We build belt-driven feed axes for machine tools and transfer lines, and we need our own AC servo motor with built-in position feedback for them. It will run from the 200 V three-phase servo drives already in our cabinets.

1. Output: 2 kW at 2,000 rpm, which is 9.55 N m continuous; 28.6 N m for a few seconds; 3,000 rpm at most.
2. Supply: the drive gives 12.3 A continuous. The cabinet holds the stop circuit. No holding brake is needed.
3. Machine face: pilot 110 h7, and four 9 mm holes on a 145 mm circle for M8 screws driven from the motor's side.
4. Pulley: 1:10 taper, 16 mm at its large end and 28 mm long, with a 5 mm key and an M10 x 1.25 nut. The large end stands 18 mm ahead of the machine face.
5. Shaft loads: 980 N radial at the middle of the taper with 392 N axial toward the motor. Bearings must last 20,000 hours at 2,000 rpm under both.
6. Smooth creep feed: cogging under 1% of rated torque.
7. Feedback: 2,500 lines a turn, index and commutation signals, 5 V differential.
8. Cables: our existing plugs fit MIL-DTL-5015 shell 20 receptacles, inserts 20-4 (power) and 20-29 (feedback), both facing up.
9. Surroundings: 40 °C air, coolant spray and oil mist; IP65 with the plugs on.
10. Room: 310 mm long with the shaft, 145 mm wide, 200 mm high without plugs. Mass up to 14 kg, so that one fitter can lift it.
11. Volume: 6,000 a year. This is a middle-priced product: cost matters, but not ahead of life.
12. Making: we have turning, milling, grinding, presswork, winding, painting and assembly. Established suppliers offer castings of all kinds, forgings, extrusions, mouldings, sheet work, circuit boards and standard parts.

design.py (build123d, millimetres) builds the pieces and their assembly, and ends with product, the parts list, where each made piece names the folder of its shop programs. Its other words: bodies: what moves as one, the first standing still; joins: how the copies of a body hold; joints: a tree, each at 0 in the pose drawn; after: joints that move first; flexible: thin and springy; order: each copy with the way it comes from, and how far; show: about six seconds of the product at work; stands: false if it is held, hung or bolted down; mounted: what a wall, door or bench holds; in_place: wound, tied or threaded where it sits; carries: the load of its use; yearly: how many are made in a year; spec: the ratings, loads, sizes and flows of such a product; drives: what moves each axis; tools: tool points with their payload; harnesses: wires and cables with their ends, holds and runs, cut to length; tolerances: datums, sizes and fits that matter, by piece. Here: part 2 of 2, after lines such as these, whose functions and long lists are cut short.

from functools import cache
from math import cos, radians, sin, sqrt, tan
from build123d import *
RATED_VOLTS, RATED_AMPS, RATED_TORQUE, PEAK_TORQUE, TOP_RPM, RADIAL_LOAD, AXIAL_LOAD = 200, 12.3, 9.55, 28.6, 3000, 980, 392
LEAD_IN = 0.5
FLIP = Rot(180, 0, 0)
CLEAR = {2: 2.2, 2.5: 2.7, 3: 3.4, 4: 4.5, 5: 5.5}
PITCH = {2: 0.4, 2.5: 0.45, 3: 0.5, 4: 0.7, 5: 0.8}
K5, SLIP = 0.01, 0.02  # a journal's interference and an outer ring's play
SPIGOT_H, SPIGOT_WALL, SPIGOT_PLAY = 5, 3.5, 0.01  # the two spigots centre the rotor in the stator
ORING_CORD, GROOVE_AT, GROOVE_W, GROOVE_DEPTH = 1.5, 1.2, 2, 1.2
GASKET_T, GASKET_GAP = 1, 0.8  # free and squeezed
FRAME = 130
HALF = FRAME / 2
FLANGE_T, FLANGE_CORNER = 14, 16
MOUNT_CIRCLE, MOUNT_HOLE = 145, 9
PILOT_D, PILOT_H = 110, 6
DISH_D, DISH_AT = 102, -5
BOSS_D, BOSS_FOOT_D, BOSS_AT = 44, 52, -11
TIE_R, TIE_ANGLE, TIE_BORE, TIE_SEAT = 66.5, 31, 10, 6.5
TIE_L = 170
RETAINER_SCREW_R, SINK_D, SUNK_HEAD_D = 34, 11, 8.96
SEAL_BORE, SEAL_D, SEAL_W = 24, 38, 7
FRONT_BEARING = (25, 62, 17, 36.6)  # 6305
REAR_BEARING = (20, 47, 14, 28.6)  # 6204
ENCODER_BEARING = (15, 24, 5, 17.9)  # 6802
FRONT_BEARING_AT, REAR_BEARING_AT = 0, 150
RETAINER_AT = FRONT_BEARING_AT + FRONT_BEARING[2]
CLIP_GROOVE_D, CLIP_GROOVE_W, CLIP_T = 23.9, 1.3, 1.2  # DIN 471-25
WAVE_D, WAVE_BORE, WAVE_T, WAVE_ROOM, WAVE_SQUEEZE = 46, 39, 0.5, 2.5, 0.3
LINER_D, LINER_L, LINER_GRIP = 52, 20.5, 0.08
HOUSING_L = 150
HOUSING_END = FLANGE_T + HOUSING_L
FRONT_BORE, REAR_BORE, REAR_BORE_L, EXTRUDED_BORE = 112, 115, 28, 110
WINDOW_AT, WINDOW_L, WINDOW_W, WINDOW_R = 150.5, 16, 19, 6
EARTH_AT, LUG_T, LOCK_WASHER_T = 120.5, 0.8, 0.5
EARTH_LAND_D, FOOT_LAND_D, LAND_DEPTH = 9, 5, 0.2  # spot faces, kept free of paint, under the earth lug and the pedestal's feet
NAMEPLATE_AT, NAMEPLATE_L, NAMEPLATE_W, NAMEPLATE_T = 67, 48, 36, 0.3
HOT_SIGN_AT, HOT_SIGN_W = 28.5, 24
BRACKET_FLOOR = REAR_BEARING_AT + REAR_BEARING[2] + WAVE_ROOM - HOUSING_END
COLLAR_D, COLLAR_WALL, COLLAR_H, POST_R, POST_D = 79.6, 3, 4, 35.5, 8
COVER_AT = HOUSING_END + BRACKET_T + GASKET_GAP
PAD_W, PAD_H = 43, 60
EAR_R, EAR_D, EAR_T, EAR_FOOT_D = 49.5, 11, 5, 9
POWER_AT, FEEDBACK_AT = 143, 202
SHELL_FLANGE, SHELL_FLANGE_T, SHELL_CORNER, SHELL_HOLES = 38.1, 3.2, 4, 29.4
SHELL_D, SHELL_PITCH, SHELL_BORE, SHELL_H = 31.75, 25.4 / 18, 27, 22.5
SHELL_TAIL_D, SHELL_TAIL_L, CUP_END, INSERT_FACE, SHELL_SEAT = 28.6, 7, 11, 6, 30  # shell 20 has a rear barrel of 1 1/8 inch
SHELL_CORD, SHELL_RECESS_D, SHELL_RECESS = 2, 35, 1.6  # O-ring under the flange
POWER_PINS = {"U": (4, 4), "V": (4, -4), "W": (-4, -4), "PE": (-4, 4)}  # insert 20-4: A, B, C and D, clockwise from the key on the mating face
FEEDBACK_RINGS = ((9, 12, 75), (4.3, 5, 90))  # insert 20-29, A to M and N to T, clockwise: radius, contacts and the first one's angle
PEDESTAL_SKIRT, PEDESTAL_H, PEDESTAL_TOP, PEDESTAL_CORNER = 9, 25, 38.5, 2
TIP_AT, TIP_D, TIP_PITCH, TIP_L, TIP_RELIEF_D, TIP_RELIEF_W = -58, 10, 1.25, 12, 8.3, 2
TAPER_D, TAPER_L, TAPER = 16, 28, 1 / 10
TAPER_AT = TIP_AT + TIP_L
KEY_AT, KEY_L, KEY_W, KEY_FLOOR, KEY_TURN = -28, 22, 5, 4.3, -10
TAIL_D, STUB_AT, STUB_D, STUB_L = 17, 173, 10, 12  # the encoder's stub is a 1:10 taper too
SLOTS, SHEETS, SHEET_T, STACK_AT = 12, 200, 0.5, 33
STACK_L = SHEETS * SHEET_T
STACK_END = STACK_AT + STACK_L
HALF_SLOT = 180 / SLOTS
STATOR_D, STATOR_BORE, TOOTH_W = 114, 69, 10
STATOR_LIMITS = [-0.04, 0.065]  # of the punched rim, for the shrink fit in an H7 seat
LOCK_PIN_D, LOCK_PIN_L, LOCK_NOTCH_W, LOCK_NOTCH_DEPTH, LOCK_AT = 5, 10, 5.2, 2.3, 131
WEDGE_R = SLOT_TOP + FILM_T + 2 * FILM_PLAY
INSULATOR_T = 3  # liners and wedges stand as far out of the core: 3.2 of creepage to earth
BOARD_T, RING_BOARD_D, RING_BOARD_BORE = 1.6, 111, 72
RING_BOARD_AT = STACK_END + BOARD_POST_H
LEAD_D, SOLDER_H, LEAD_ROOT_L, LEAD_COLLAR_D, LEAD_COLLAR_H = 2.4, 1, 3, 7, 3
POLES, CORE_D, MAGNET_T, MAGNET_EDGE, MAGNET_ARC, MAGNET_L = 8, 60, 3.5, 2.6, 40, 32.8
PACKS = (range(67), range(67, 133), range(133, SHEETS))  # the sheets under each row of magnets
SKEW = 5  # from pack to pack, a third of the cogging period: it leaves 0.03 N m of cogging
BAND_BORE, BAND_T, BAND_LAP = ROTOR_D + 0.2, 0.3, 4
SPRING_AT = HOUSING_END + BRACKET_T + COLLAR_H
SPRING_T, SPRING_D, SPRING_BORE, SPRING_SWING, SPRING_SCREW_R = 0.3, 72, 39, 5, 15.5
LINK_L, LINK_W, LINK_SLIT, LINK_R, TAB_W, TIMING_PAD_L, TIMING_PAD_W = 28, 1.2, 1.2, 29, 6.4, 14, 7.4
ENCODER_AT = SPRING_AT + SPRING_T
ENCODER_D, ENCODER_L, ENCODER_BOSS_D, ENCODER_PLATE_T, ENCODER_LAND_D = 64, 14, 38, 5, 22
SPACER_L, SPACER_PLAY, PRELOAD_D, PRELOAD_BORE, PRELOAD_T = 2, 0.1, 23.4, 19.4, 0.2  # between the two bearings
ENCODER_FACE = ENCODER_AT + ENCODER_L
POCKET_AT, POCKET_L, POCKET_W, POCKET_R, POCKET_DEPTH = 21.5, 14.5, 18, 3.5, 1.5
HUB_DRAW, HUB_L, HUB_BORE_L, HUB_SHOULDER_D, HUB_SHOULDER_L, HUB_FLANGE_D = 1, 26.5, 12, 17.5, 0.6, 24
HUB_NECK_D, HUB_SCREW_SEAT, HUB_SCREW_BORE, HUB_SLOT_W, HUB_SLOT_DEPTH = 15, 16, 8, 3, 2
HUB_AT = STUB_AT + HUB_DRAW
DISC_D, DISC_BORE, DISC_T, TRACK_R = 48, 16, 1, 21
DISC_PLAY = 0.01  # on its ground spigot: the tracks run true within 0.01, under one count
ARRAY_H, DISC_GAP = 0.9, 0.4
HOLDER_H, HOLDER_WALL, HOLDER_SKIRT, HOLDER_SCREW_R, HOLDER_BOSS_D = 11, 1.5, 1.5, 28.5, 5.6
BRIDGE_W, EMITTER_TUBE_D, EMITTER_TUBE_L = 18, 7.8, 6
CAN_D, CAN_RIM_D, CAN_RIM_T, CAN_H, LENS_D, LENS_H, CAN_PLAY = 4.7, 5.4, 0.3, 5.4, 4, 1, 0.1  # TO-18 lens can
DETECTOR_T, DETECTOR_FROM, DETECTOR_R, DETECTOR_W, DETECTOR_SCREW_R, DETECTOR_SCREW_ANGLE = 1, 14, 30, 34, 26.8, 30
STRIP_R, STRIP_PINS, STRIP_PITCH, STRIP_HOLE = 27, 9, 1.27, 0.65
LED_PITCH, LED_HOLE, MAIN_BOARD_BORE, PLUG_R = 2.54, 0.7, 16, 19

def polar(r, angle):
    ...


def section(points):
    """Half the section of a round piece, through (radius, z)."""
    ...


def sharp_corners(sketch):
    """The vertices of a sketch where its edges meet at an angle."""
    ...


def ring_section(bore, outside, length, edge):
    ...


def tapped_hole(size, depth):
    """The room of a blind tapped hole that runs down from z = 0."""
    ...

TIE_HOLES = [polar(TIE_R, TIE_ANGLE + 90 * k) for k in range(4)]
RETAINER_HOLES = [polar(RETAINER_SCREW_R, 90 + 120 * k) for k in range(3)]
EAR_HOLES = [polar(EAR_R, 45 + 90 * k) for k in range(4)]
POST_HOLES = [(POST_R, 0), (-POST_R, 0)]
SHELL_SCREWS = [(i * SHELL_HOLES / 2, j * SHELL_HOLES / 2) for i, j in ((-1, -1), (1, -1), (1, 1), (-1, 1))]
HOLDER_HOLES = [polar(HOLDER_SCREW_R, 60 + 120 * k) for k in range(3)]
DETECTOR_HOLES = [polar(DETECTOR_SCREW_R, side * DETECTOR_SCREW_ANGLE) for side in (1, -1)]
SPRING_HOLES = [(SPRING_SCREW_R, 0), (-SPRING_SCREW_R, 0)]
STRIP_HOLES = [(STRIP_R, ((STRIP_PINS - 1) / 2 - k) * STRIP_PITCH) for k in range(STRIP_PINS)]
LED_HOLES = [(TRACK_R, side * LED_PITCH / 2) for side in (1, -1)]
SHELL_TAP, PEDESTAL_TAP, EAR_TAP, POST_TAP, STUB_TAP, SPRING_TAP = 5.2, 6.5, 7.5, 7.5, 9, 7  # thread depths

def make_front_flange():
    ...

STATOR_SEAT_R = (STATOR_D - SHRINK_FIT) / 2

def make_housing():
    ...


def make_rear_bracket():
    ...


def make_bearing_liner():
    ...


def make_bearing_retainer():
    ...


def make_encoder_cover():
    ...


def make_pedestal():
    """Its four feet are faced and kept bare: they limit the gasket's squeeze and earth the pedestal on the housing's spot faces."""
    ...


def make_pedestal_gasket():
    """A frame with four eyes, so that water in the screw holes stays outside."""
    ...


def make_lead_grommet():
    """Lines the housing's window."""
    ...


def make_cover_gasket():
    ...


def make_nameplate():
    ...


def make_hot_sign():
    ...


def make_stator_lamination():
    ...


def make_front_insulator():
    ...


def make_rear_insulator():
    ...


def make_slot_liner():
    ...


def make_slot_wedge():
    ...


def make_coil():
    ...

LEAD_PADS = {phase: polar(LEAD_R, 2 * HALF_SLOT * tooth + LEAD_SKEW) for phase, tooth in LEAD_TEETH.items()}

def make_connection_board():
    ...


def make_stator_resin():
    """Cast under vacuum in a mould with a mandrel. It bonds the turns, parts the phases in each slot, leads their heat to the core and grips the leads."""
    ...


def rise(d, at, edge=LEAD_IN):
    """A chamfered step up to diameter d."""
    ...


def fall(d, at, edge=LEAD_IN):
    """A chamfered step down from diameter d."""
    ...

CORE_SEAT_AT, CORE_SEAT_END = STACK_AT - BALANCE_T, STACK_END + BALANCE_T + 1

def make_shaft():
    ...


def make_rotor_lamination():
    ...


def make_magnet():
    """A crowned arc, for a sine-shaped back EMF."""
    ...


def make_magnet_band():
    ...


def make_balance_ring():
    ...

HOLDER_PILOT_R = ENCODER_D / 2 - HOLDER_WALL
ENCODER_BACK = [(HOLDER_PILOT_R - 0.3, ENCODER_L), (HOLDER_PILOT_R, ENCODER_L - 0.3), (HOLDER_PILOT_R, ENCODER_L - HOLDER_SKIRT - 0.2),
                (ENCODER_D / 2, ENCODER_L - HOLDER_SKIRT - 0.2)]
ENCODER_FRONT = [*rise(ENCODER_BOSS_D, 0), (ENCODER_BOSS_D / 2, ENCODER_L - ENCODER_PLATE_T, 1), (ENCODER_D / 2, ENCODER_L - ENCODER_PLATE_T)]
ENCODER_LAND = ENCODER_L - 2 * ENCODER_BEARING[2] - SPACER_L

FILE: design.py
ENCODER_SEAT = [(ENCODER_BEARING[1] / 2 + 0.3, ENCODER_L), ((ENCODER_BEARING[1] + SLIP) / 2, ENCODER_L - 0.3), ((ENCODER_BEARING[1] + SLIP) / 2, ENCODER_LAND),
                (ENCODER_LAND_D / 2, ENCODER_LAND), (ENCODER_LAND_D / 2, 0)]


def make_encoder_housing():
    with BuildPart() as housing:
        revolve(section([*ENCODER_FRONT, *ENCODER_BACK[::-1], *ENCODER_SEAT]), Axis.Z)
        with BuildSketch(Plane.XY.offset(ENCODER_L)):  # relief under the detector board's copper
            with Locations((POCKET_AT, 0)):
                RectangleRounded(POCKET_L, POCKET_W, POCKET_R)
        extrude(amount=-POCKET_DEPTH, mode=Mode.SUBTRACT)
        with Locations(*HOLDER_HOLES):
            Hole(2.5 / 2)
        with Locations(*DETECTOR_HOLES):
            Hole(2 / 2)
        with Locations(*[Pos(x, y) * FLIP for x, y in SPRING_HOLES]):
            add(tapped_hole(3, SPRING_TAP), mode=Mode.SUBTRACT)
    return housing.part


HUB_JOURNAL_L = ENCODER_FACE - HUB_AT
DISC_SEAT = HUB_JOURNAL_L + DETECTOR_T + ARRAY_H + DISC_GAP
DISC_SPIGOT_END = DISC_SEAT + DISC_T + 2 * LEAD_IN
HUB_MOUTH_D = STUB_D - TAPER * HUB_DRAW
HUB_FRONT = [*rise(ENCODER_BEARING[0] + K5, 0), ((ENCODER_BEARING[0] + K5) / 2, HUB_JOURNAL_L), (HUB_SHOULDER_D / 2, HUB_JOURNAL_L),
             (HUB_SHOULDER_D / 2, HUB_JOURNAL_L + HUB_SHOULDER_L), (HUB_FLANGE_D / 2, HUB_JOURNAL_L + HUB_SHOULDER_L)]
HUB_BORE = [(HUB_MOUTH_D / 2 + LEAD_IN, 0), ((HUB_MOUTH_D - TAPER * LEAD_IN) / 2, LEAD_IN), ((HUB_MOUTH_D - TAPER * HUB_BORE_L) / 2, HUB_BORE_L), (CLEAR[4] / 2, HUB_BORE_L)]


def hub_back(extra=0):
    """The disc's seat and spigot, and the neck; extra is the grinding stock on the spigot's diameter."""
    spigot = DISC_BORE - DISC_PLAY + extra
    return [(HUB_FLANGE_D / 2, DISC_SEAT), (spigot / 2, DISC_SEAT), (spigot / 2, DISC_SPIGOT_END - LEAD_IN - extra / 2), (HUB_NECK_D / 2, DISC_SPIGOT_END), *fall(HUB_NECK_D, HUB_L)]


def make_encoder_hub():
    """Drawn onto the shaft's taper without play. Its neck ends in the main board's bore, where a tubular key takes it by the slot."""
    with BuildPart() as hub:
        revolve(section([*HUB_FRONT, *hub_back(), (CLEAR[4] / 2, HUB_L), *HUB_BORE[::-1]]), Axis.Z)
        with Locations((0, 0, HUB_L)):
            Hole(HUB_SCREW_BORE / 2, HUB_L - HUB_SCREW_SEAT)
            Box(HUB_FLANGE_D, HUB_SLOT_W, 2 * HUB_SLOT_DEPTH, mode=Mode.SUBTRACT)
    return hub.part


def make_encoder_spacer():
    with BuildPart() as spacer:
        with BuildSketch():
            Circle(HUB_SHOULDER_D / 2)
            Circle((ENCODER_BEARING[0] + SPACER_PLAY) / 2, mode=Mode.SUBTRACT)
        extrude(amount=SPACER_L)
    return spacer.part


def make_code_disc():
    with BuildPart() as disc:
        with BuildSketch():
            Circle(DISC_D / 2)
            Circle(DISC_BORE / 2, mode=Mode.SUBTRACT)
        extrude(amount=DISC_T)
    return disc.part


def make_emitter_holder():
    """A dust ring round the disc, with a bridge that holds the emitter over the code track."""
    top, outer, inner = Plane.XY.offset(HOLDER_H), ENCODER_D / 2, HOLDER_PILOT_R + 0.1
    with BuildPart() as holder:
        revolve(section([(inner, -HOLDER_SKIRT), (outer - 0.15, -HOLDER_SKIRT), (outer, HOLDER_H), (inner - 0.15, HOLDER_H)]), Axis.Z)
        with BuildSketch(top):
            with Locations(*HOLDER_HOLES):
                Circle(HOLDER_BOSS_D / 2)
        extrude(amount=-HOLDER_H, taper=1)
        with BuildSketch(top):
            with Locations((outer, 0)):
                RectangleRounded(2 * (outer - TRACK_R) + EMITTER_TUBE_D + 2, BRIDGE_W, 5)
            Circle(outer - HOLDER_WALL / 2, mode=Mode.INTERSECT)
            with Locations((STRIP_R, 0)):
                RectangleRounded(3, STRIP_PINS * STRIP_PITCH + 1, 0.5, mode=Mode.SUBTRACT)
        extrude(amount=-HOLDER_WALL)
        with BuildSketch(top):
            with Locations((TRACK_R, 0)):
                Circle(EMITTER_TUBE_D / 2)
        extrude(amount=-EMITTER_TUBE_L, taper=1)
        with Locations((TRACK_R, 0, HOLDER_H)):  # seat for a TO-18 can
            CounterBoreHole((CAN_D + CAN_PLAY) / 2, CAN_RIM_D / 2 + CAN_PLAY, CAN_RIM_T)
        with BuildSketch(top):
            with Locations(*HOLDER_HOLES):
                Circle(CLEAR[2.5] / 2 + 0.1)
        extrude(amount=-HOLDER_H, taper=0.6, mode=Mode.SUBTRACT)
    return holder.part


def make_detector_board():
    with BuildPart() as board:
        with BuildSketch() as flat:
            Circle(DETECTOR_R)
            with Locations((DETECTOR_FROM, 0)):
                Rectangle(DETECTOR_R, DETECTOR_W, align=(Align.MIN, Align.CENTER), mode=Mode.INTERSECT)
            fillet(sharp_corners(flat.sketch), 1)
            with Locations(*DETECTOR_HOLES):
                Circle(CLEAR[2] / 2, mode=Mode.SUBTRACT)
            with Locations(*STRIP_HOLES):
                Circle(STRIP_HOLE / 2, mode=Mode.SUBTRACT)
        extrude(amount=DETECTOR_T)
    return board.part


def make_encoder_board():
    with BuildPart() as board:
        with BuildSketch():
            Circle(ENCODER_D / 2)
            Circle(MAIN_BOARD_BORE / 2, mode=Mode.SUBTRACT)
            for spots, d in ((HOLDER_HOLES, CLEAR[2.5]), (STRIP_HOLES, STRIP_HOLE), (LED_HOLES, LED_HOLE)):
                with Locations(*spots):
                    Circle(d / 2, mode=Mode.SUBTRACT)
        extrude(amount=BOARD_T)
    return board.part


def make_spring_mount():
    """A stiff frame with two crossed pairs of slender links: the inner pair carries the encoder's tabs, the outer pair the slotted timing pads.

    It gives to run-out with 250 N/mm either way, and holds the encoder's angle with 1,600 N m a radian.
    """
    with BuildPart() as spring:
        with BuildSketch() as flat:
            Circle(SPRING_D / 2)
            Rectangle(2 * SPRING_D, 2 * LINK_R + LINK_W, mode=Mode.INTERSECT)
            Circle(SPRING_BORE / 2, mode=Mode.SUBTRACT)
            Rectangle(SPRING_BORE, LINK_L, mode=Mode.SUBTRACT)
            for hole, link, angle in ((SPRING_SCREW_R, (SPRING_BORE + LINK_W) / 2, 0), (POST_R, LINK_R, 90)):
                with PolarLocations((hole + link) / 2, 2, angle):
                    Rectangle(abs(link - hole), TAB_W)
            with Locations(*SPRING_HOLES):
                Circle(TAB_W / 2)
            with PolarLocations(POST_R, 2, 90):
                RectangleRounded(TIMING_PAD_W, TIMING_PAD_L, 3)
            fillet(sharp_corners(flat.sketch), LINK_SLIT / 2)
            for slit, angle in ((SPRING_BORE / 2 + LINK_W + LINK_SLIT / 2, 0), (LINK_R - (LINK_W + LINK_SLIT) / 2, 90)):
                with PolarLocations(slit, 2, angle):
                    SlotOverall(LINK_L, LINK_SLIT, rotation=90, mode=Mode.SUBTRACT)
            for middle in (90, 270):
                SlotArc(CenterArc((0, 0), POST_R, middle - SPRING_SWING, 2 * SPRING_SWING, mode=Mode.PRIVATE), CLEAR[3], mode=Mode.SUBTRACT)
            with Locations(*SPRING_HOLES):
                Circle(CLEAR[3] / 2, mode=Mode.SUBTRACT)
        extrude(amount=SPRING_T)
    return spring.part


# ---------------------------------------------------------------- bought parts

def ball_path(bore, outside, width, play=0):
    with BuildSketch(Plane.XZ) as balls:
        with Locations(((bore + outside) / 4, width / 2)):
            Circle(0.15 * (outside - bore) + play)
    return balls.sketch


def make_inner_ring(bore, outside, width, shoulder):
    with BuildPart() as ring:
        revolve(ring_section(bore, shoulder, width, 0.3), Axis.Z)
        revolve(ball_path(bore, outside, width, 0.02), Axis.Z, mode=Mode.SUBTRACT)
    return ring.part


def make_outer_ring(bore, outside, width, shoulder):
    with BuildPart() as ring:
        revolve(ring_section(shoulder + 0.2, outside, width, 0.3), Axis.Z)
        revolve(ball_path(bore, outside, width), Axis.Z)
    return ring.part


def make_shaft_seal():
    """DIN 3760 A, its open side toward the driven machine."""
    shaft, case = SEAL_BORE / 2, SEAL_D / 2 + 0.05
    with BuildPart() as seal:
        revolve(section([(case - 0.4, 0), (case, 0.6), (case, SEAL_W - 0.6), (case - 0.6, SEAL_W), (shaft + 0.8, SEAL_W), (shaft + 0.8, 4), (shaft - 0.2, 2),
                         (shaft + 0.7, 1), (shaft + 2.8, 1, 0.6), (shaft + 2.8, 3), (shaft + 2, 4), (shaft + 2, SEAL_W - 1.6), (case - 1.6, SEAL_W - 1.6), (case - 1.6, 0)]), Axis.Z)
    return seal.part


def make_oring(outside, cord=ORING_CORD):
    with BuildPart() as ring:
        Torus((outside - cord) / 2, cord / 2)
    return ring.part


def make_circlip():
    with BuildPart() as clip:
        with BuildSketch():
            with Locations((0, -0.6)):
                Circle(CLIP_GROOVE_D / 2 + 2.4)
            with Locations((0, CLIP_GROOVE_D / 2 + 1.4)):
                RectangleRounded(11, 5.6, 1.5)
            Circle(CLIP_GROOVE_D / 2, mode=Mode.SUBTRACT)
            Rectangle(2, CLIP_GROOVE_D, align=(Align.CENTER, Align.MIN), mode=Mode.SUBTRACT)
            with Locations((-3.2, CLIP_GROOVE_D / 2 + 2), (3.2, CLIP_GROOVE_D / 2 + 2)):
                Circle(1, mode=Mode.SUBTRACT)
        extrude(amount=CLIP_T)
    return clip.part


def make_wave_washer(bore, outside, t, room):
    # Three waves, drawn only a little higher than their room
    swing = (room + WAVE_SQUEEZE - t) / 2
    rims = [Edge.make_spline([Vector(*polar(d / 2, a), swing * (1 - cos(radians(3 * a)))) for a in range(0, 360, 10)], periodic=True) for d in (bore, outside)]
    with BuildPart() as washer:
        add(Solid.extrude(Face.make_surface_from_curves(*rims), (0, 0, t)))
    return washer.part


def make_spring_pin():
    """ISO 8752, as squeezed by its hole."""
    with BuildPart() as pin:
        revolve(ring_section(LOCK_PIN_D - 2, LOCK_PIN_D + 0.04, LOCK_PIN_L, 0.3), Axis.Z)
        Box(LOCK_PIN_D, 0.4, LOCK_PIN_L, align=(Align.MIN, Align.CENTER, Align.MIN), mode=Mode.SUBTRACT)
    return pin.part


def make_lock_washer():
    """DIN 6797 A 4.3: its teeth bite into the housing."""
    with BuildPart() as washer:
        with BuildSketch():
            Circle(8 / 2)
            Circle(4.3 / 2, mode=Mode.SUBTRACT)
            with PolarLocations(8 / 2, 8):
                Rectangle(1.8, 1.2, mode=Mode.SUBTRACT)
        extrude(amount=LOCK_WASHER_T)
    return washer.part


FEEDBACK_PINS = [polar(r, first - 360 * k / count) for r, count, first in FEEDBACK_RINGS for k in range(count)]


def make_receptacle(pins, pin_d, pin_top, cup_d):
    crest, root, first, turns = SHELL_D / 2, SHELL_D / 2 - 0.75, SHELL_FLANGE_T + 3, 11
    thread = [point for k in range(turns) for point in ((root, first + k * SHELL_PITCH), (crest, first + (k + 0.4) * SHELL_PITCH), (crest, first + (k + 0.6) * SHELL_PITCH))]
    with BuildPart() as receptacle:
        with BuildSketch():
            RectangleRounded(SHELL_FLANGE, SHELL_FLANGE, SHELL_CORNER)
            with Locations(*SHELL_SCREWS):
                Circle(3.2 / 2, mode=Mode.SUBTRACT)
        extrude(amount=SHELL_FLANGE_T)
        revolve(section([(0, -SHELL_TAIL_L), (SHELL_TAIL_D / 2, -SHELL_TAIL_L), (SHELL_TAIL_D / 2, 1), (root, 1), *thread, (root, first + turns * SHELL_PITCH),
                         (root - 0.4, SHELL_H), (SHELL_BORE / 2, SHELL_H), (SHELL_BORE / 2, INSERT_FACE), (0, INSERT_FACE)]), Axis.Z)
        with Locations((0, SHELL_BORE / 2, INSERT_FACE)):  # polarising key
            Box(2, 2.4, SHELL_H - INSERT_FACE - 1, align=(Align.CENTER, Align.CENTER, Align.MIN))
        with BuildSketch(Plane.XY.offset(INSERT_FACE)):
            with Locations(*pins):
                Circle(pin_d / 2)
        extrude(amount=pin_top - INSERT_FACE)
        fillet(receptacle.edges().filter_by_position(Axis.Z, pin_top - 0.01, pin_top + 0.01), pin_d * 0.4)
        with BuildSketch(Plane.XY.offset(-SHELL_TAIL_L)):
            with Locations(*pins):
                Circle(cup_d / 2)
        extrude(amount=SHELL_TAIL_L - CUP_END)
    return receptacle.part


def make_emitter():
    """A point source at the focus of a glass lens: its beam, 4 mm across, covers all six tracks and is parallel within one degree."""
    with BuildPart() as lamp:
        revolve(section([(0, 0), (CAN_RIM_D / 2, 0), (CAN_RIM_D / 2, CAN_RIM_T), (CAN_D / 2, CAN_RIM_T), (CAN_D / 2, CAN_H), (LENS_D / 2, CAN_H),
                         (LENS_D / 4, CAN_H + LENS_H, LENS_D / 2), (0, CAN_H + LENS_H)]), Axis.Z)
        with BuildSketch():
            with GridLocations(LED_PITCH, 0, 2, 1):
                Circle(0.45 / 2)
        extrude(amount=-BOARD_T - 1)
    return lamp.part


def make_pin_strip():
    with BuildPart() as strip:
        with BuildSketch():
            Rectangle(2.1, STRIP_PINS * STRIP_PITCH)
        extrude(amount=HOLDER_H - DETECTOR_T)
        with BuildSketch(Plane.XY.offset(-DETECTOR_T - 0.4)):
            with GridLocations(0, STRIP_PITCH, 1, STRIP_PINS):
                Rectangle(0.4, 0.4)
        extrude(amount=HOLDER_H + BOARD_T + 1.4)
    return strip.part


def shank(d, length):
    return [(0, -length), (0.38 * d, -length), (d / 2, 0.12 * d - length)]


def hex_socket(across, top):
    with BuildSketch(Plane.XY.offset(top)) as socket:
        RegularPolygon(across / 2, 6, major_radius=False)
    return socket.sketch


def make_cap_screw(d, length, washer=(0, 0)):
    """ISO 4762; washer is the diameter and thickness of a captive one, whose underside is then the origin."""
    head, key = {3: (5.5, 2.5), 4: (7, 3), 5: (8.5, 4)}[d]
    wide, t = washer
    seat = [(wide / 2, 0), (wide / 2, t)] if t else []
    with BuildPart() as screw:
        revolve(section([*shank(d, length - t), (d / 2, 0), *seat, (head / 2, t), *fall(head, t + d, d / 10), (0, t + d)]), Axis.Z)
        extrude(hex_socket(key, t + d), -0.55 * d, mode=Mode.SUBTRACT)
    return screw.part


def make_countersunk_screw(d, length):
    with BuildPart() as screw:
        revolve(section([*shank(d, length), (d / 2, (d - SUNK_HEAD_D) / 2), (SUNK_HEAD_D / 2, 0), (0, 0)]), Axis.Z)
        extrude(hex_socket(2.5, 0), -1.8, mode=Mode.SUBTRACT)
    return screw.part


def make_pan_screw(d, length, washer=(0, 0)):
    """ISO 7045, with a captive washer as for the cap screw."""
    head, high = {2: (4, 1.6), 2.5: (5, 2.1), 3: (5.6, 2.4), 4: (8, 3.1)}[d]
    wide, t = washer
    seat = [(wide / 2, 0), (wide / 2, t)] if t else []
    with BuildPart() as screw:
        revolve(section([*shank(d, length - t), (d / 2, 0), *seat, (head / 2, t), (head / 2, t + high, 0.6 * high), (0, t + high)]), Axis.Z)
        with BuildSketch(Plane.XY.offset(t + high)):
            Rectangle(head / 2, d / 5)
            Rectangle(d / 5, head / 2)
        extrude(amount=-0.6 * high, mode=Mode.SUBTRACT)
    return screw.part


# ---------------------------------------------------------------- assembly

def at(station, turn=0):
    """The place of a round piece on the motor's axis."""
    return Location(Plane((station, 0, HALF), x_dir=(0, 1, 0), z_dir=(1, 0, 0))) * Rot(0, 0, turn)


ENCODER_TURN = 90
PEDESTAL_Z = FRAME + GASKET_GAP
POWER_Z = PEDESTAL_Z + PEDESTAL_H
FEEDBACK_Z = HALF + PAD_H
LUG_AT = [EARTH_AT, 0, FRAME - LAND_DEPTH + LOCK_WASHER_T]
GASKET_SINK = (GASKET_T + GASKET_GAP) / 2
M3_WASHER, M4_WASHER, M5_WASHER = (6.5, 0.5), (8.5, 0.8), (9, 1)
TEETH = [2 * HALF_SLOT * k for k in range(SLOTS)]
PACK_TURNS = [(pack, KEY_TURN + SKEW * row) for row, pack in enumerate(PACKS, -1)]
MAGNET_SEATS = [((pack.start + pack.stop) / 2, turn + 360 * k / POLES) for pack, turn in PACK_TURNS for k in range(POLES)]  # middle in sheets, and angle

if __name__ == "__main__":
    stator_sheet, rotor_sheet, coil, magnet = make_stator_lamination(), make_rotor_lamination(), make_coil(), make_magnet()
    slot_liner, slot_wedge, balance_ring, shell_ring = make_slot_liner(), make_slot_wedge(), make_balance_ring(), make_oring(SHELL_SEAT + 2 * SHELL_CORD, SHELL_CORD)
    encoder_inner, encoder_outer = make_inner_ring(*ENCODER_BEARING), make_outer_ring(*ENCODER_BEARING)
    tie_bolt, retainer_screw, m4_screw = make_cap_screw(5, TIE_L, M5_WASHER), make_countersunk_screw(4, 25), make_cap_screw(4, 12)
    long_screw, short_screw, lock_screw = make_pan_screw(3, 35, M3_WASHER), make_pan_screw(3, 8, M3_WASHER), make_pan_screw(3, 6, M3_WASHER)
    spring_screw, board_screw, detector_screw = make_pan_screw(3, 6), make_pan_screw(2.5, 16), make_pan_screw(2, 5)
    encoder_bearings = [ENCODER_AT + ENCODER_LAND + k * (ENCODER_BEARING[2] + SPACER_L) for k in range(2)]
    assembly = Compound(children=[
        at(FLANGE_T) * make_housing(),  # Housing-1
        at(0) * make_front_flange(),  # Front flange-1
        at(HOUSING_END) * make_rear_bracket(),  # Rear bracket-1
        at(COVER_AT) * make_encoder_cover(),  # Encoder cover-1
        at(COVER_AT - GASKET_SINK) * make_cover_gasket(),  # Cover gasket-1
        Pos(POWER_AT, 0, PEDESTAL_Z) * make_pedestal(),  # Pedestal-1
        Pos(POWER_AT, 0, PEDESTAL_Z - GASKET_SINK) * make_pedestal_gasket(),  # Pedestal gasket-1
        Pos(WINDOW_AT, 0, FRAME) * make_lead_grommet(),  # Lead grommet-1
        Pos(POWER_AT, 0, POWER_Z - SHELL_RECESS / 2) * shell_ring,  # Receptacle O-ring-1
        Pos(FEEDBACK_AT, 0, FEEDBACK_Z - SHELL_RECESS / 2) * shell_ring,  # Receptacle O-ring-2
        Pos(POWER_AT, 0, POWER_Z) * make_receptacle(list(POWER_PINS.values()), 2.4, 21, 3.6),  # Power receptacle-1
        Pos(FEEDBACK_AT, 0, FEEDBACK_Z) * make_receptacle(FEEDBACK_PINS, 1.6, 16, 2.4),  # Feedback receptacle-1
        Pos(NAMEPLATE_AT, 0, FRAME) * make_nameplate(),  # Nameplate-1
        Pos(HOT_SIGN_AT, 0, FRAME) * make_hot_sign(),  # Hot-surface sign-1
        at(BOSS_AT) * make_shaft_seal(),  # Shaft seal-1
        at(FLANGE_T + GROOVE_AT + GROOVE_W / 2) * make_oring(FRONT_BORE),  # Front O-ring-1
        at(HOUSING_END - GROOVE_AT - GROOVE_W / 2) * make_oring(REAR_BORE),  # Rear O-ring-1
        *[at(TIE_SEAT) * Pos(x, y) * FLIP * tie_bolt for x, y in TIE_HOLES],  # Tie bolt
        *[at(DISH_AT + (SINK_D - SUNK_HEAD_D) / 2) * Pos(x, y) * FLIP * retainer_screw for x, y in RETAINER_HOLES],  # Retainer screw
        *[at(COVER_AT + EAR_T) * Pos(x, y) * m4_screw for x, y in EAR_HOLES],  # Cover screw
        *[Pos(POWER_AT + x, y, POWER_Z + SHELL_FLANGE_T) * long_screw for x, y in SHELL_SCREWS],  # Pedestal screw
        *[Pos(FEEDBACK_AT + x, y, FEEDBACK_Z + SHELL_FLANGE_T) * short_screw for x, y in SHELL_SCREWS],  # Receptacle screw
        Pos(EARTH_AT, 0, FRAME - LAND_DEPTH) * make_lock_washer(),  # Earth lock washer-1
        Pos(*LUG_AT) * Pos(0, 0, LUG_T) * make_pan_screw(4, 8, M4_WASHER),  # Earth screw-1
        at(0, KEY_TURN) * make_shaft(),  # Shaft-1
        at(FRONT_BEARING_AT) * make_inner_ring(*FRONT_BEARING),  # Front bearing inner ring-1
        at(FRONT_BEARING_AT) * make_outer_ring(*FRONT_BEARING),  # Front bearing outer ring-1
        at(FRONT_BEARING_AT - CLIP_T) * make_circlip(),  # Circlip-1
        at(RETAINER_AT) * make_bearing_retainer(),  # Bearing retainer-1
        at(REAR_BEARING_AT) * make_inner_ring(*REAR_BEARING),  # Rear bearing inner ring-1
        at(REAR_BEARING_AT) * make_outer_ring(*REAR_BEARING),  # Rear bearing outer ring-1
        at(HOUSING_END + BRACKET_FLOOR - LINER_L) * make_bearing_liner(),  # Bearing liner-1
        at(REAR_BEARING_AT + REAR_BEARING[2] - WAVE_SQUEEZE / 2) * make_wave_washer(WAVE_BORE, WAVE_D, WAVE_T, WAVE_ROOM),  # Wave washer-1
        *[at(STACK_AT + k * SHEET_T) * stator_sheet for k in range(SHEETS)],  # Stator lamination
        Pos(LOCK_AT, 0, FRAME - LOCK_PIN_L) * make_spring_pin(),  # Stator pin-1
        at(STACK_AT) * FLIP * make_front_insulator(),  # Front insulator-1
        at(STACK_END) * make_rear_insulator(),  # Rear insulator-1
        *[at(STACK_AT - INSULATOR_T, a + HALF_SLOT) * slot_liner for a in TEETH],  # Slot liner
        *[at(STACK_AT + STACK_L / 2, a + HALF_SLOT) * Pos(WEDGE_R, 0) * Rot(0, 90, 0) * slot_wedge for a in TEETH],  # Slot wedge
        *[at(STACK_AT, a) * coil for a in TEETH],  # Coil
        at(RING_BOARD_AT) * make_connection_board(),  # Connection board-1
        at(STACK_AT) * make_stator_resin(),  # Stator resin-1
        *[at(STACK_AT + k * SHEET_T, turn) * rotor_sheet for pack, turn in PACK_TURNS for k in pack],  # Rotor lamination
        *[at(STACK_AT + middle * SHEET_T - MAGNET_L / 2, turn) * magnet for middle, turn in MAGNET_SEATS],  # Magnet
        *[at(station, KEY_TURN) * balance_ring for station in (CORE_SEAT_AT, STACK_END)],  # Balance ring
        at(STACK_AT - BAND_LAP) * make_magnet_band(),  # Magnet band-1
        at(SPRING_AT, ENCODER_TURN) * make_spring_mount(),  # Spring mount-1
        at(ENCODER_AT, ENCODER_TURN) * make_encoder_housing(),  # Encoder housing-1
        *[at(station) * encoder_inner for station in encoder_bearings],  # Encoder bearing inner ring
        *[at(station) * encoder_outer for station in encoder_bearings],  # Encoder bearing outer ring
        at(encoder_bearings[1] - SPACER_L) * make_encoder_spacer(),  # Encoder spacer-1
        at(encoder_bearings[1] - SPACER_L - WAVE_SQUEEZE / 2) * make_wave_washer(PRELOAD_BORE, PRELOAD_D, PRELOAD_T, SPACER_L),  # Encoder wave washer-1
        at(HUB_AT) * make_encoder_hub(),  # Encoder hub-1
        at(HUB_AT + DISC_SEAT) * make_code_disc(),  # Code disc-1
        at(HUB_AT + HUB_SCREW_SEAT) * make_cap_screw(4, 12),  # Hub screw-1
        at(ENCODER_FACE, ENCODER_TURN) * make_detector_board(),  # Detector board-1
        at(ENCODER_FACE + DETECTOR_T, ENCODER_TURN) * Pos(STRIP_R, 0) * make_pin_strip(),  # Pin strip-1
        at(ENCODER_FACE, ENCODER_TURN) * make_emitter_holder(),  # Emitter holder-1

        at(ENCODER_FACE + HOLDER_H, ENCODER_TURN) * Pos(TRACK_R, 0) * Rot(0, 0, 90) * FLIP * make_emitter(),  # Emitter-1
        at(ENCODER_FACE + HOLDER_H, ENCODER_TURN) * make_encoder_board(),  # Encoder board-1
        *[at(SPRING_AT, ENCODER_TURN) * Pos(x, y) * FLIP * spring_screw for x, y in SPRING_HOLES],  # Mount screw
        *[at(ENCODER_AT) * Pos(x, y) * lock_screw for x, y in POST_HOLES],  # Timing screw
        *[at(ENCODER_FACE + DETECTOR_T, ENCODER_TURN) * Pos(x, y) * detector_screw for x, y in DETECTOR_HOLES],  # Detector screw
        *[at(ENCODER_FACE + HOLDER_H + BOARD_T, ENCODER_TURN) * Pos(x, y) * board_screw for x, y in HOLDER_HOLES],  # Board screw
    ])


def copies(name, count):
    return [f"{name}-{k + 1}" for k in range(count)]


def put(names, way, travel):
    return {"put": [names] if isinstance(names, str) else names, "from": way, "travel": travel}


def made(name, material, finish, **more):
    return {name: {"folder": name.lower().replace(" ", "_"), "material": material, "finish": finish, **more}}


def sems(kind, d, length, washer, finish, form="plain"):
    return {"bought": f"{kind} M{d}x{length} with captive {form} washer", "material": "steel", "finish": finish,
            "threads": [{"male": True, "d": d, "pitch": PITCH[d], "from": [0, 0, min(22 + washer[1] - length, 0)], "to": [0, 0, washer[1] - length]}]}


FRONT, REAR, ABOVE, BELOW = [-1, 0, 0], [1, 0, 0], [0, 0, 1], [0, 0, -1]
PAINT, OLIVE = "#34352f paint", "#4b4a32 paint"
STATOR_SHEETS, ROTOR_SHEETS = copies("Stator lamination", SHEETS), copies("Rotor lamination", SHEETS)
COILS, LINERS, WEDGES = copies("Coil", SLOTS), copies("Slot liner", SLOTS), copies("Slot wedge", SLOTS)
MAGNETS = copies("Magnet", len(MAGNET_SEATS))
FEEDBACK_WIRES = {"FG": "green", "+5V": "red", "GND": "black", "A_P": "blue", "B_P": "yellow", "Z_P": "orange", "A_N": "blue-black", "B_N": "yellow-black",
                  "Z_N": "orange-black", "U_P": "brown", "V_P": "grey", "W_P": "white", "U_N": "brown-black", "V_N": "grey-black", "W_N": "white-black"}  # pins 1 to 15


def cup(x, y, station=POWER_AT, level=POWER_Z):
    return [station + x, y, level - CUP_END]


def power_cup(net):
    return {"on": "Power receptacle-1", "by": "solder", "at": cup(*POWER_PINS[net]), "out": BELOW}


def phase_lead(phase, colour, length, across, bow):
    """Soldered to the connection board on the bench and cast into the resin with it; its bow lets the receptacle be soldered outside the motor."""
    y, z = LEAD_PADS[phase]
    return {"name": f"Lead {phase}", "after": "Connection board-1",
            "ends": {"cup": power_cup(phase), "pad": {"board": "Connection board-1", "ref": f"J{'UVW'.index(phase) + 1}"}},
            "holds": {"root": {"by": "Stator resin-1", "at": [RING_BOARD_AT + BOARD_T + SOLDER_H + LEAD_ROOT_L, y, HALF + z], "along": FRONT, "after": "Stator resin-1"}},
            "runs": [["cup", length, [WINDOW_AT + WINDOW_L / 2 - 4, across, FRAME - 5], [HOUSING_END - 7, bow, FRAME - 12 - abs(bow) / 2], "root", LEAD_ROOT_L, "pad"]],
            "wires": [[phase, "cup.1", "pad.1", f"AWG14 {colour} PTFE 600 V", RATED_AMPS]]}


product = {
    "name": "AC servo motor, 2 kW, 130 mm flange",
    "yearly": 6000,
    "pieces": {
        **made("Housing", "aluminium 6063-T6", PAINT),
        **made("Front flange", "cast iron", "cast iron"),  # bare iron, but its rim is painted like the housing
        **made("Rear bracket", "aluminium A380", PAINT),
        **made("Encoder cover", "aluminium A380", PAINT),
        **made("Pedestal", "aluminium A380", PAINT),
        **made("Cover gasket", "rubber NBR", "black rubber"),
        **made("Pedestal gasket", "rubber NBR", "black rubber"),
        **made("Lead grommet", "silicone", "black rubber"),
        **made("Nameplate", "PET", "#cfd0bf plastic"),
        **made("Shaft", "steel C45", "steel"),
        **made("Bearing retainer", "mild steel S235", "zinc steel"),
        **made("Bearing liner", "steel C45", "steel"),
        **made("Stator lamination", "electrical steel M400-50A", "steel"),
        **made("Front insulator", "PBT-GF30 V0", "black plastic"),
        **made("Rear insulator", "PBT-GF30 V0", "black plastic"),
        **made("Slot liner", "PET", "white plastic", flexible=True),
        **made("Slot wedge", "PET", "white plastic"),
        **made("Coil", "copper", "copper", flexible=True),  # soft enamelled wire when wound, rigid once cast in resin
        **made("Connection board", "FR4", "green"),
        **made("Rotor lamination", "electrical steel M400-50A", "steel"),
        **made("Balance ring", "aluminium 6061-T6", "aluminium"),
        **made("Magnet band", "stainless steel 304", "stainless steel"),
        **made("Spring mount", "stainless spring steel 301", "stainless steel"),
        **made("Encoder housing", "aluminium 6061-T6", "aluminium"),
        **made("Encoder hub", "stainless steel 420", "stainless steel"),  # it grows with heat as the glass disc does
        **made("Encoder spacer", "stainless steel 303", "stainless steel"),
        **made("Emitter holder", "PBT-GF30", "black plastic"),
        **made("Detector board", "FR4", "green"),
        **made("Encoder board", "FR4", "green"),
        "Hot-surface sign": {"bought": "hot-surface warning label ISO 7010 W017, 24 x 24, polyester", "material": "PET", "finish": "#f2c500 plastic", "grams": 0.2},
        "Magnet": {"bought": "NdFeB arc magnet N45SH 3.5 x 22 x 32.8", "material": "NdFeB", "finish": "nickel", "grams": 17.2},
        "Stator resin": {"bought": "heat-conducting epoxy potting resin, class F", "material": "epoxy resin", "finish": "black plastic", "grams": 300},
        "Power receptacle": {"bought": "MS3102A20-4P box receptacle, 4 contacts, 23 A 500 V", "material": "aluminium", "finish": OLIVE, "grams": 36},
        "Feedback receptacle": {"bought": "MS3102A20-29P box receptacle, 17 contacts", "material": "aluminium", "finish": OLIVE, "grams": 40},
        "Shaft seal": {"bought": "radial shaft lip seal DIN 3760 A 24x38x7 NBR", "material": "rubber NBR", "finish": "black rubber", "grams": 8},
        "Front O-ring": {"bought": f"ORING {FRONT_BORE - 2 * ORING_CORD:g}x{ORING_CORD}", "material": "rubber NBR"},
        "Rear O-ring": {"bought": f"ORING {REAR_BORE - 2 * ORING_CORD:g}x{ORING_CORD}", "material": "rubber NBR"},
        "Receptacle O-ring": {"bought": f"ORING {SHELL_SEAT}x{SHELL_CORD}", "material": "rubber NBR"},
        # The bearings are sealed and greased for life; balls, cage and seals are drawn as part of the outer ring
        "Front bearing inner ring": {"bought": "deep-groove ball bearing 6305-2RZ 25x62x17", "material": "bearing steel 100Cr6", "finish": "steel", "grams": 62},
        "Front bearing outer ring": {"bought": "deep-groove ball bearing 6305-2RZ 25x62x17", "material": "bearing steel 100Cr6", "finish": "steel", "grams": 168},
        "Rear bearing inner ring": {"bought": "BEARING 6204", "grams": 30},
        "Rear bearing outer ring": {"bought": "BEARING 6204", "grams": 76},
        "Encoder bearing inner ring": {"bought": "BEARING 6802", "grams": 2},
        "Encoder bearing outer ring": {"bought": "BEARING 6802", "grams": 5},
        "Stator pin": {"bought": "slotted spring pin ISO 8752 5x10", "material": "spring steel", "finish": "blackened steel", "grams": 1},
        "Circlip": {"bought": "circlip DIN 471 25x1.2", "material": "spring steel", "finish": "blackened steel", "grams": 2, "flexible": True},
        "Wave washer": {"bought": "bearing preload wave spring washer 39 x 46 x 0.5, free height 4.5, 90 N", "material": "spring steel", "finish": "blackened steel", "grams": 2, "flexible": True},
        "Encoder wave washer": {"bought": "bearing preload wave spring washer 19.4 x 23.4 x 0.2, free height 3, 15 N", "material": "spring steel", "finish": "blackened steel", "grams": 0.2, "flexible": True},
        "Code disc": {"bought": "glass code disc 48 x 16 x 1, 2500 lines with index and 8-pole commutation tracks, bore ground true to them within 0.005", "material": "glass", "finish": "clear", "grams": 4},
        "Emitter": {"bought": "collimated point-source encoder LED, 850 nm, TO-18 lens can, 50 mA, -40 to 125 C", "finish": "nickel", "grams": 0.4},
        "Pin strip": {"bought": "board stacking pin header 1x9, 1.27 pitch, 10 high", "finish": "black plastic", "grams": 0.6},
        # All screws but the earth screw carry a locking coat on their threads, which has no join here
        "Tie bolt": sems("hex socket cap screw", 5, TIE_L, M5_WASHER, "blackened steel"),  # class 12.9; 5 N m gives 5.5 kN, 8.5 kN when hot, and the bracket's thread bears 21 kN
        "Pedestal screw": sems("cross pan head screw", 3, 35, M3_WASHER, "blackened steel", "toothed"),  # they earth the receptacle's shell in the housing's threads
        "Receptacle screw": sems("cross pan head screw", 3, 8, M3_WASHER, "blackened steel"),
        "Timing screw": sems("cross pan head screw", 3, 6, M3_WASHER, "zinc steel"),
        "Earth screw": sems("cross pan head screw", 4, 8, M4_WASHER, "zinc steel"),
        "Earth lock washer": {"bought": "toothed lock washer DIN 6797 A 4.3", "material": "spring steel", "finish": "zinc steel", "grams": 0.1},
        "Retainer screw": {"bought": "ISO10642 M4x25", "finish": "zinc steel"},
        "Cover screw": {"bought": "ISO4762 M4x12", "finish": "blackened steel"},
        "Hub screw": {"bought": "ISO4762 M4x12"},
        "Mount screw": {"bought": "ISO7045 M3x6"},
        "Detector screw": {"bought": "ISO7045 M2x5"},
        "Board screw": {"bought": "ISO7045 M2.5x16"},
    },
    "bodies": {
        "frame": ["Housing-1"],
        "rotor": ["Shaft-1", *ROTOR_SHEETS, *MAGNETS, *copies("Balance ring", 2), "Magnet band-1", "Circlip-1", "Front bearing inner ring-1",
                  "Rear bearing inner ring-1", *copies("Encoder bearing inner ring", 2), "Encoder spacer-1", "Encoder hub-1", "Code disc-1", "Hub screw-1"],
    },
    "joins": [
        # Bonding varnish bakes each stack into one core
        *[[a, b, "glue"] for stack in (STATOR_SHEETS, ROTOR_SHEETS) for a, b in zip(stack, stack[1:])],
        *[[sheet, "Housing-1", "press"] for sheet in STATOR_SHEETS],  # the housing is shrunk over the stator
        # The warmed rotor core is pressed on, its front sheets over the knurl: one sheet in forty is listed
        *[[piece, "Shaft-1", "press"] for piece in (*ROTOR_SHEETS[20::40], *copies("Balance ring", 2), "Front bearing inner ring-1", "Rear bearing inner ring-1")],
        # Each coil is wound round its tooth and both insulators, and the resin bonds the whole stator: few of its bonds are listed
        ["Front insulator-1", STATOR_SHEETS[0], "glue"], ["Rear insulator-1", STATOR_SHEETS[-1], "glue"],
        *[[liner, other, "glue"] for liner, wedge in zip(LINERS, WEDGES) for other in ("Rear insulator-1", wedge)],
        *[[coil, "Connection board-1", "solder"] for coil in COILS],
        *[[piece, "Stator resin-1", "glue"] for piece in (*COILS, *LINERS, "Front insulator-1", "Rear insulator-1", "Connection board-1")],
        # Each magnet is bonded to all the sheets under it and to the band over it
        *[[magnet, ROTOR_SHEETS[int(middle)], "glue"] for magnet, (middle, _) in zip(MAGNETS, MAGNET_SEATS)],
        *[["Magnet band-1", ring, "glue"] for ring in copies("Balance ring", 2)],
        ["Balance ring-1", ROTOR_SHEETS[0], "glue"], ["Balance ring-2", ROTOR_SHEETS[-1], "glue"],
        ["Bearing liner-1", "Rear bracket-1", "press"],
        ["Stator pin-1", "Housing-1", "press"],
        ["Lead grommet-1", "Housing-1", "glue"],
        *[[screw, "Front flange-1", "glue"] for screw in copies("Retainer screw", 3)],  # sealant under the heads locks them and shuts their holes
        ["Shaft seal-1", "Front flange-1", "press"],
        *[[ring, "Encoder hub-1", "press"] for ring in copies("Encoder bearing inner ring", 2)],
        *[[ring, "Encoder housing-1", "glue"] for ring in copies("Encoder bearing outer ring", 2)],
        ["Code disc-1", "Encoder hub-1", "glue"],
        ["Pin strip-1", "Detector board-1", "solder"], ["Pin strip-1", "Encoder board-1", "solder"], ["Emitter-1", "Encoder board-1", "solder"],
        ["Nameplate-1", "Housing-1", "glue"],
        ["Hot-surface sign-1", "Housing-1", "glue"],
    ],
    "joints": [{"name": "shaft", "type": "hinge", "on": "frame", "moves": "rotor", "at": [FRONT_BEARING_AT + FRONT_BEARING[2] / 2, 0, HALF], "axis": [1, 0, 0]}],
    "drives": [{"joint": "shaft", "by": [COILS[0], MAGNETS[POLES]], "rated": RATED_TORQUE, "peak": PEAK_TORQUE, "speed": TOP_RPM * 6, "brake": False}],
    "tools": [{"on": "Shaft-1", "at": [TAPER_AT + TAPER_L / 2, 0, HALF], "payload_kg": 100}],
    # Power: 200 V three-phase from the servo drive, 12.3 A (35 A for seconds), contacts A, B, C -> leads U, V, W -> connection board -> coils in star.
    # Earth: contact D -> lug on the housing. Encoder: 5 V, 0.2 A from the drive, contacts 2 and 3; A, B, Z, U, V, W return as RS-422 pairs.
    # The drive, with its fuses, overload protection, contactor and stop circuit, is in the machine's cabinet.
    # The feedback insert's contacts are lettered, and counted from 1 here
    "harnesses": [
        phase_lead("U", "red", 80, 6, 12),
        phase_lead("V", "white", 76, 0, 12),
        phase_lead("W", "black", 84, -6, -8),
        {"name": "Earth lead", "after": "Earth screw-1",
         "ends": {"cup": power_cup("PE"),
                  "lug": {"on": "Earth screw-1", "by": "ring M4", "at": LUG_AT, "out": [7, 0, 1], "row": ABOVE}},  # only its barrel is bent up
         "runs": [["cup", 68, [POWER_AT + 2, 12, PEDESTAL_Z + 4], [POWER_AT + 14, 0, PEDESTAL_Z + 10], [POWER_AT + 4, -9, PEDESTAL_Z + 7], "lug"]],
         "wires": [["PE", "cup.1", "lug.1", "AWG14 green-yellow PTFE 600 V"]]},
        {"name": "Feedback lead", "after": "Feedback receptacle-1",
         "ends": {"cups": {"on": "Feedback receptacle-1", "by": "solder", "at": cup(0, 0, FEEDBACK_AT, FEEDBACK_Z), "out": BELOW,
                           "pins": {str(k + 1): cup(*FEEDBACK_PINS[k], FEEDBACK_AT, FEEDBACK_Z) for k in range(len(FEEDBACK_WIRES))}},
                  "plug": {"board": "Encoder board-1", "ref": "J1"}},
         "runs": [{"via": ["cups", 100, [FEEDBACK_AT + 8, 18, HALF + 5], "plug"], "cover": "twisted"}],  # each signal pair is twisted by itself
         "wires": [[net, f"cups.{pin}", f"plug.{pin}", f"AWG28 {colour} PTFE", 0.2 if net in ("+5V", "GND") else 0.02]
                   for pin, (net, colour) in enumerate(FEEDBACK_WIRES.items(), 1)]},
    ],
    "order": [
        {"group": "stator", "steps": [
            {"put": [STATOR_SHEETS[0]]},
            *[put(sheet, REAR, 2) for sheet in STATOR_SHEETS[1:]],
            put("Front insulator-1", FRONT, 10),
            put(LINERS, REAR, 110),
            put("Rear insulator-1", REAR, 10),
            {"put": COILS, "in_place": "wound"},
            put(WEDGES, REAR, 125),
            put("Connection board-1", REAR, 10),
            {"put": ["Stator resin-1"], "in_place": "poured"}]},
        {"group": "rotor core", "steps": [{"put": [ROTOR_SHEETS[0]]}, *[put(sheet, REAR, 2) for sheet in ROTOR_SHEETS[1:]]]},
        {"group": "rotor and flange", "steps": [
            {"put": ["Shaft-1"]},
            put("Balance ring-1", REAR, 165),
            put("@rotor core", REAR, 160),
            put("Balance ring-2", REAR, 60),
            *[put(magnet, [0, *polar(1, turn)], 10) for magnet, (_, turn) in zip(MAGNETS, MAGNET_SEATS)],
            put("Magnet band-1", REAR, 165),
            put("Bearing retainer-1", FRONT, 85),
            put(["Front bearing inner ring-1", "Front bearing outer ring-1"], FRONT, 80),
            put("Circlip-1", FRONT, 65),
            put(["Rear bearing inner ring-1", "Rear bearing outer ring-1"], REAR, 40),
            put("Front flange-1", FRONT, 85),
            put(copies("Retainer screw", 3), FRONT, 30),
            put("Front O-ring-1", REAR, 175)]},
        {"group": "rear end", "steps": [{"put": ["Rear bracket-1"]}, put("Bearing liner-1", FRONT, 25), put("Wave washer-1", FRONT, 25), put("Rear O-ring-1", FRONT, 20)]},
        {"group": "spindle", "steps": [
            {"put": ["Encoder hub-1"]},
            put(["Encoder bearing inner ring-2", "Encoder bearing outer ring-2"], FRONT, 20),
            put("Encoder spacer-1", FRONT, 15),
            put("Encoder wave washer-1", FRONT, 15),
            put(["Encoder bearing inner ring-1", "Encoder bearing outer ring-1"], FRONT, 15)]},
        {"group": "detector", "steps": [{"put": ["Detector board-1"]}, put("Pin strip-1", REAR, 10)]},
        {"group": "main board", "steps": [{"put": ["Encoder board-1"]}, put("Emitter-1", FRONT, 10)]},
        {"group": "encoder", "steps": [
            {"put": ["Encoder housing-1"]},
            put("@spindle", REAR, 20),
            put("@detector", REAR, 10),
            put(copies("Detector screw", 2), REAR, 15),  # tightened once a camera has set the array on the track's radius, within the holes' play
            put("Code disc-1", REAR, 15),
            put("Emitter holder-1", REAR, 20),
            put("@main board", REAR, 15),
            put(copies("Board screw", 3), REAR, 25),
            put("Spring mount-1", FRONT, 10),
            put(copies("Mount screw", 2), FRONT, 10)]},
        {"group": "cover", "steps": [{"put": ["Encoder cover-1"]}, put("Receptacle O-ring-2", ABOVE, 10), put("Feedback receptacle-1", ABOVE, 20),
                                     put(copies("Receptacle screw", 4), ABOVE, 30)]},
        {"put": ["Housing-1"]},
        put("Stator pin-1", ABOVE, 15),
        put("@stator", REAR, 150),
        put("Lead grommet-1", ABOVE, 15),
        put("Earth lock washer-1", ABOVE, 10),
        put("Earth screw-1", ABOVE, 15),
        put("Pedestal gasket-1", ABOVE, 10),
        put("Pedestal-1", ABOVE, 10),
        put("Receptacle O-ring-1", ABOVE, 10),
        put("Power receptacle-1", ABOVE, 20),
        put(copies("Pedestal screw", 4), ABOVE, 55),
        put("@rear end", REAR, 45),
        # The frame stands clamped on the bracket's pilot. The rotor is lowered between two centres, one of which reaches up through
        # the bracket, and they hold it off the teeth until its rear bearing and the flange's spigot are home.
        put("@rotor and flange", FRONT, 190),
        put(copies("Tie bolt", 4), FRONT, 180),
        put("Shaft seal-1", FRONT, 60),
        put("@encoder", REAR, 20),
        # Timing: direct current holds the rotor on phase U. The tubular key turns the hub, as far as need be, to the U track's edge and holds it
        # while the screw is tightened through the key to 1.5 N m. The spring mount's slots take out the last fraction of a degree.
        put("Hub screw-1", REAR, 30),
        put(copies("Timing screw", 2), REAR, 35),
        put("Cover gasket-1", REAR, 40),
        put("@cover", REAR, 45),
        put(copies("Cover screw", 4), REAR, 60),
        put("Nameplate-1", ABOVE, 10),
        put("Hot-surface sign-1", ABOVE, 10),
    ],
    "show": [{"move": {"shaft": 90}, "seconds": 0.8}, {"move": {"shaft": 180}, "seconds": 0.8}, {"move": {"shaft": -180}, "seconds": 1.4},
             {"move": {"shaft": 1080}, "seconds": 3, "steady": True}],
    "tolerances": {
        "Housing": {"features": [{"at": [FRONT_BORE / 2, 0, SPIGOT_H], "size": "H7"}, {"at": [REAR_BORE / 2, 0, HOUSING_L - SPIGOT_H], "size": "H7"},
                                 {"at": [STATOR_SEAT_R, 0, HOUSING_L / 2], "size": "H7"}]},
        "Stator lamination": {"features": [{"at": [STATOR_D / 2, 0, SHEET_T / 2], "size": STATOR_LIMITS}]},
        "Front flange": {"features": [{"at": [(FRONT_BORE - SPIGOT_PLAY) / 2, 0, FLANGE_T + SPIGOT_H - 2 * LEAD_IN], "size": "h6"},
                                      {"at": [PILOT_D / 2, 0, -PILOT_H / 2], "size": "h7"}]},
        "Rear bracket": {"features": [{"at": [(REAR_BORE - SPIGOT_PLAY) / 2, 0, 2 * LEAD_IN - SPIGOT_H], "size": "h6"}]},
    },
    "stands": False,
    "mounted": ["Front flange-1"],
    "carries": [{"on": ["Shaft-1"], "newtons": RADIAL_LOAD}],  # the front bearing lasts 25,000 h at 2,000 rpm under both full shaft loads
    "spec": {
        "grams": 11500,
        "size": [280, FRAME, 178], "volts": RATED_VOLTS, "watts": 2000, "ip": 65,
        "mates": [["Front flange-1", f"PCD {MOUNT_CIRCLE}"], ["Shaft-1", f"M{TIP_D}x{TIP_PITCH}"]],
        "loads": [{"on": "Shaft-1", "newtons": RADIAL_LOAD, "way": BELOW, "at": [TAPER_AT + TAPER_L / 2, 0, HALF]},
                  {"on": "Shaft-1", "newtons": AXIAL_LOAD, "way": REAR, "at": [TAPER_AT + TAPER_L / 2, 0, HALF]},
                  {"joint": "shaft", "newton_metres": PEAK_TORQUE}],
    },
}
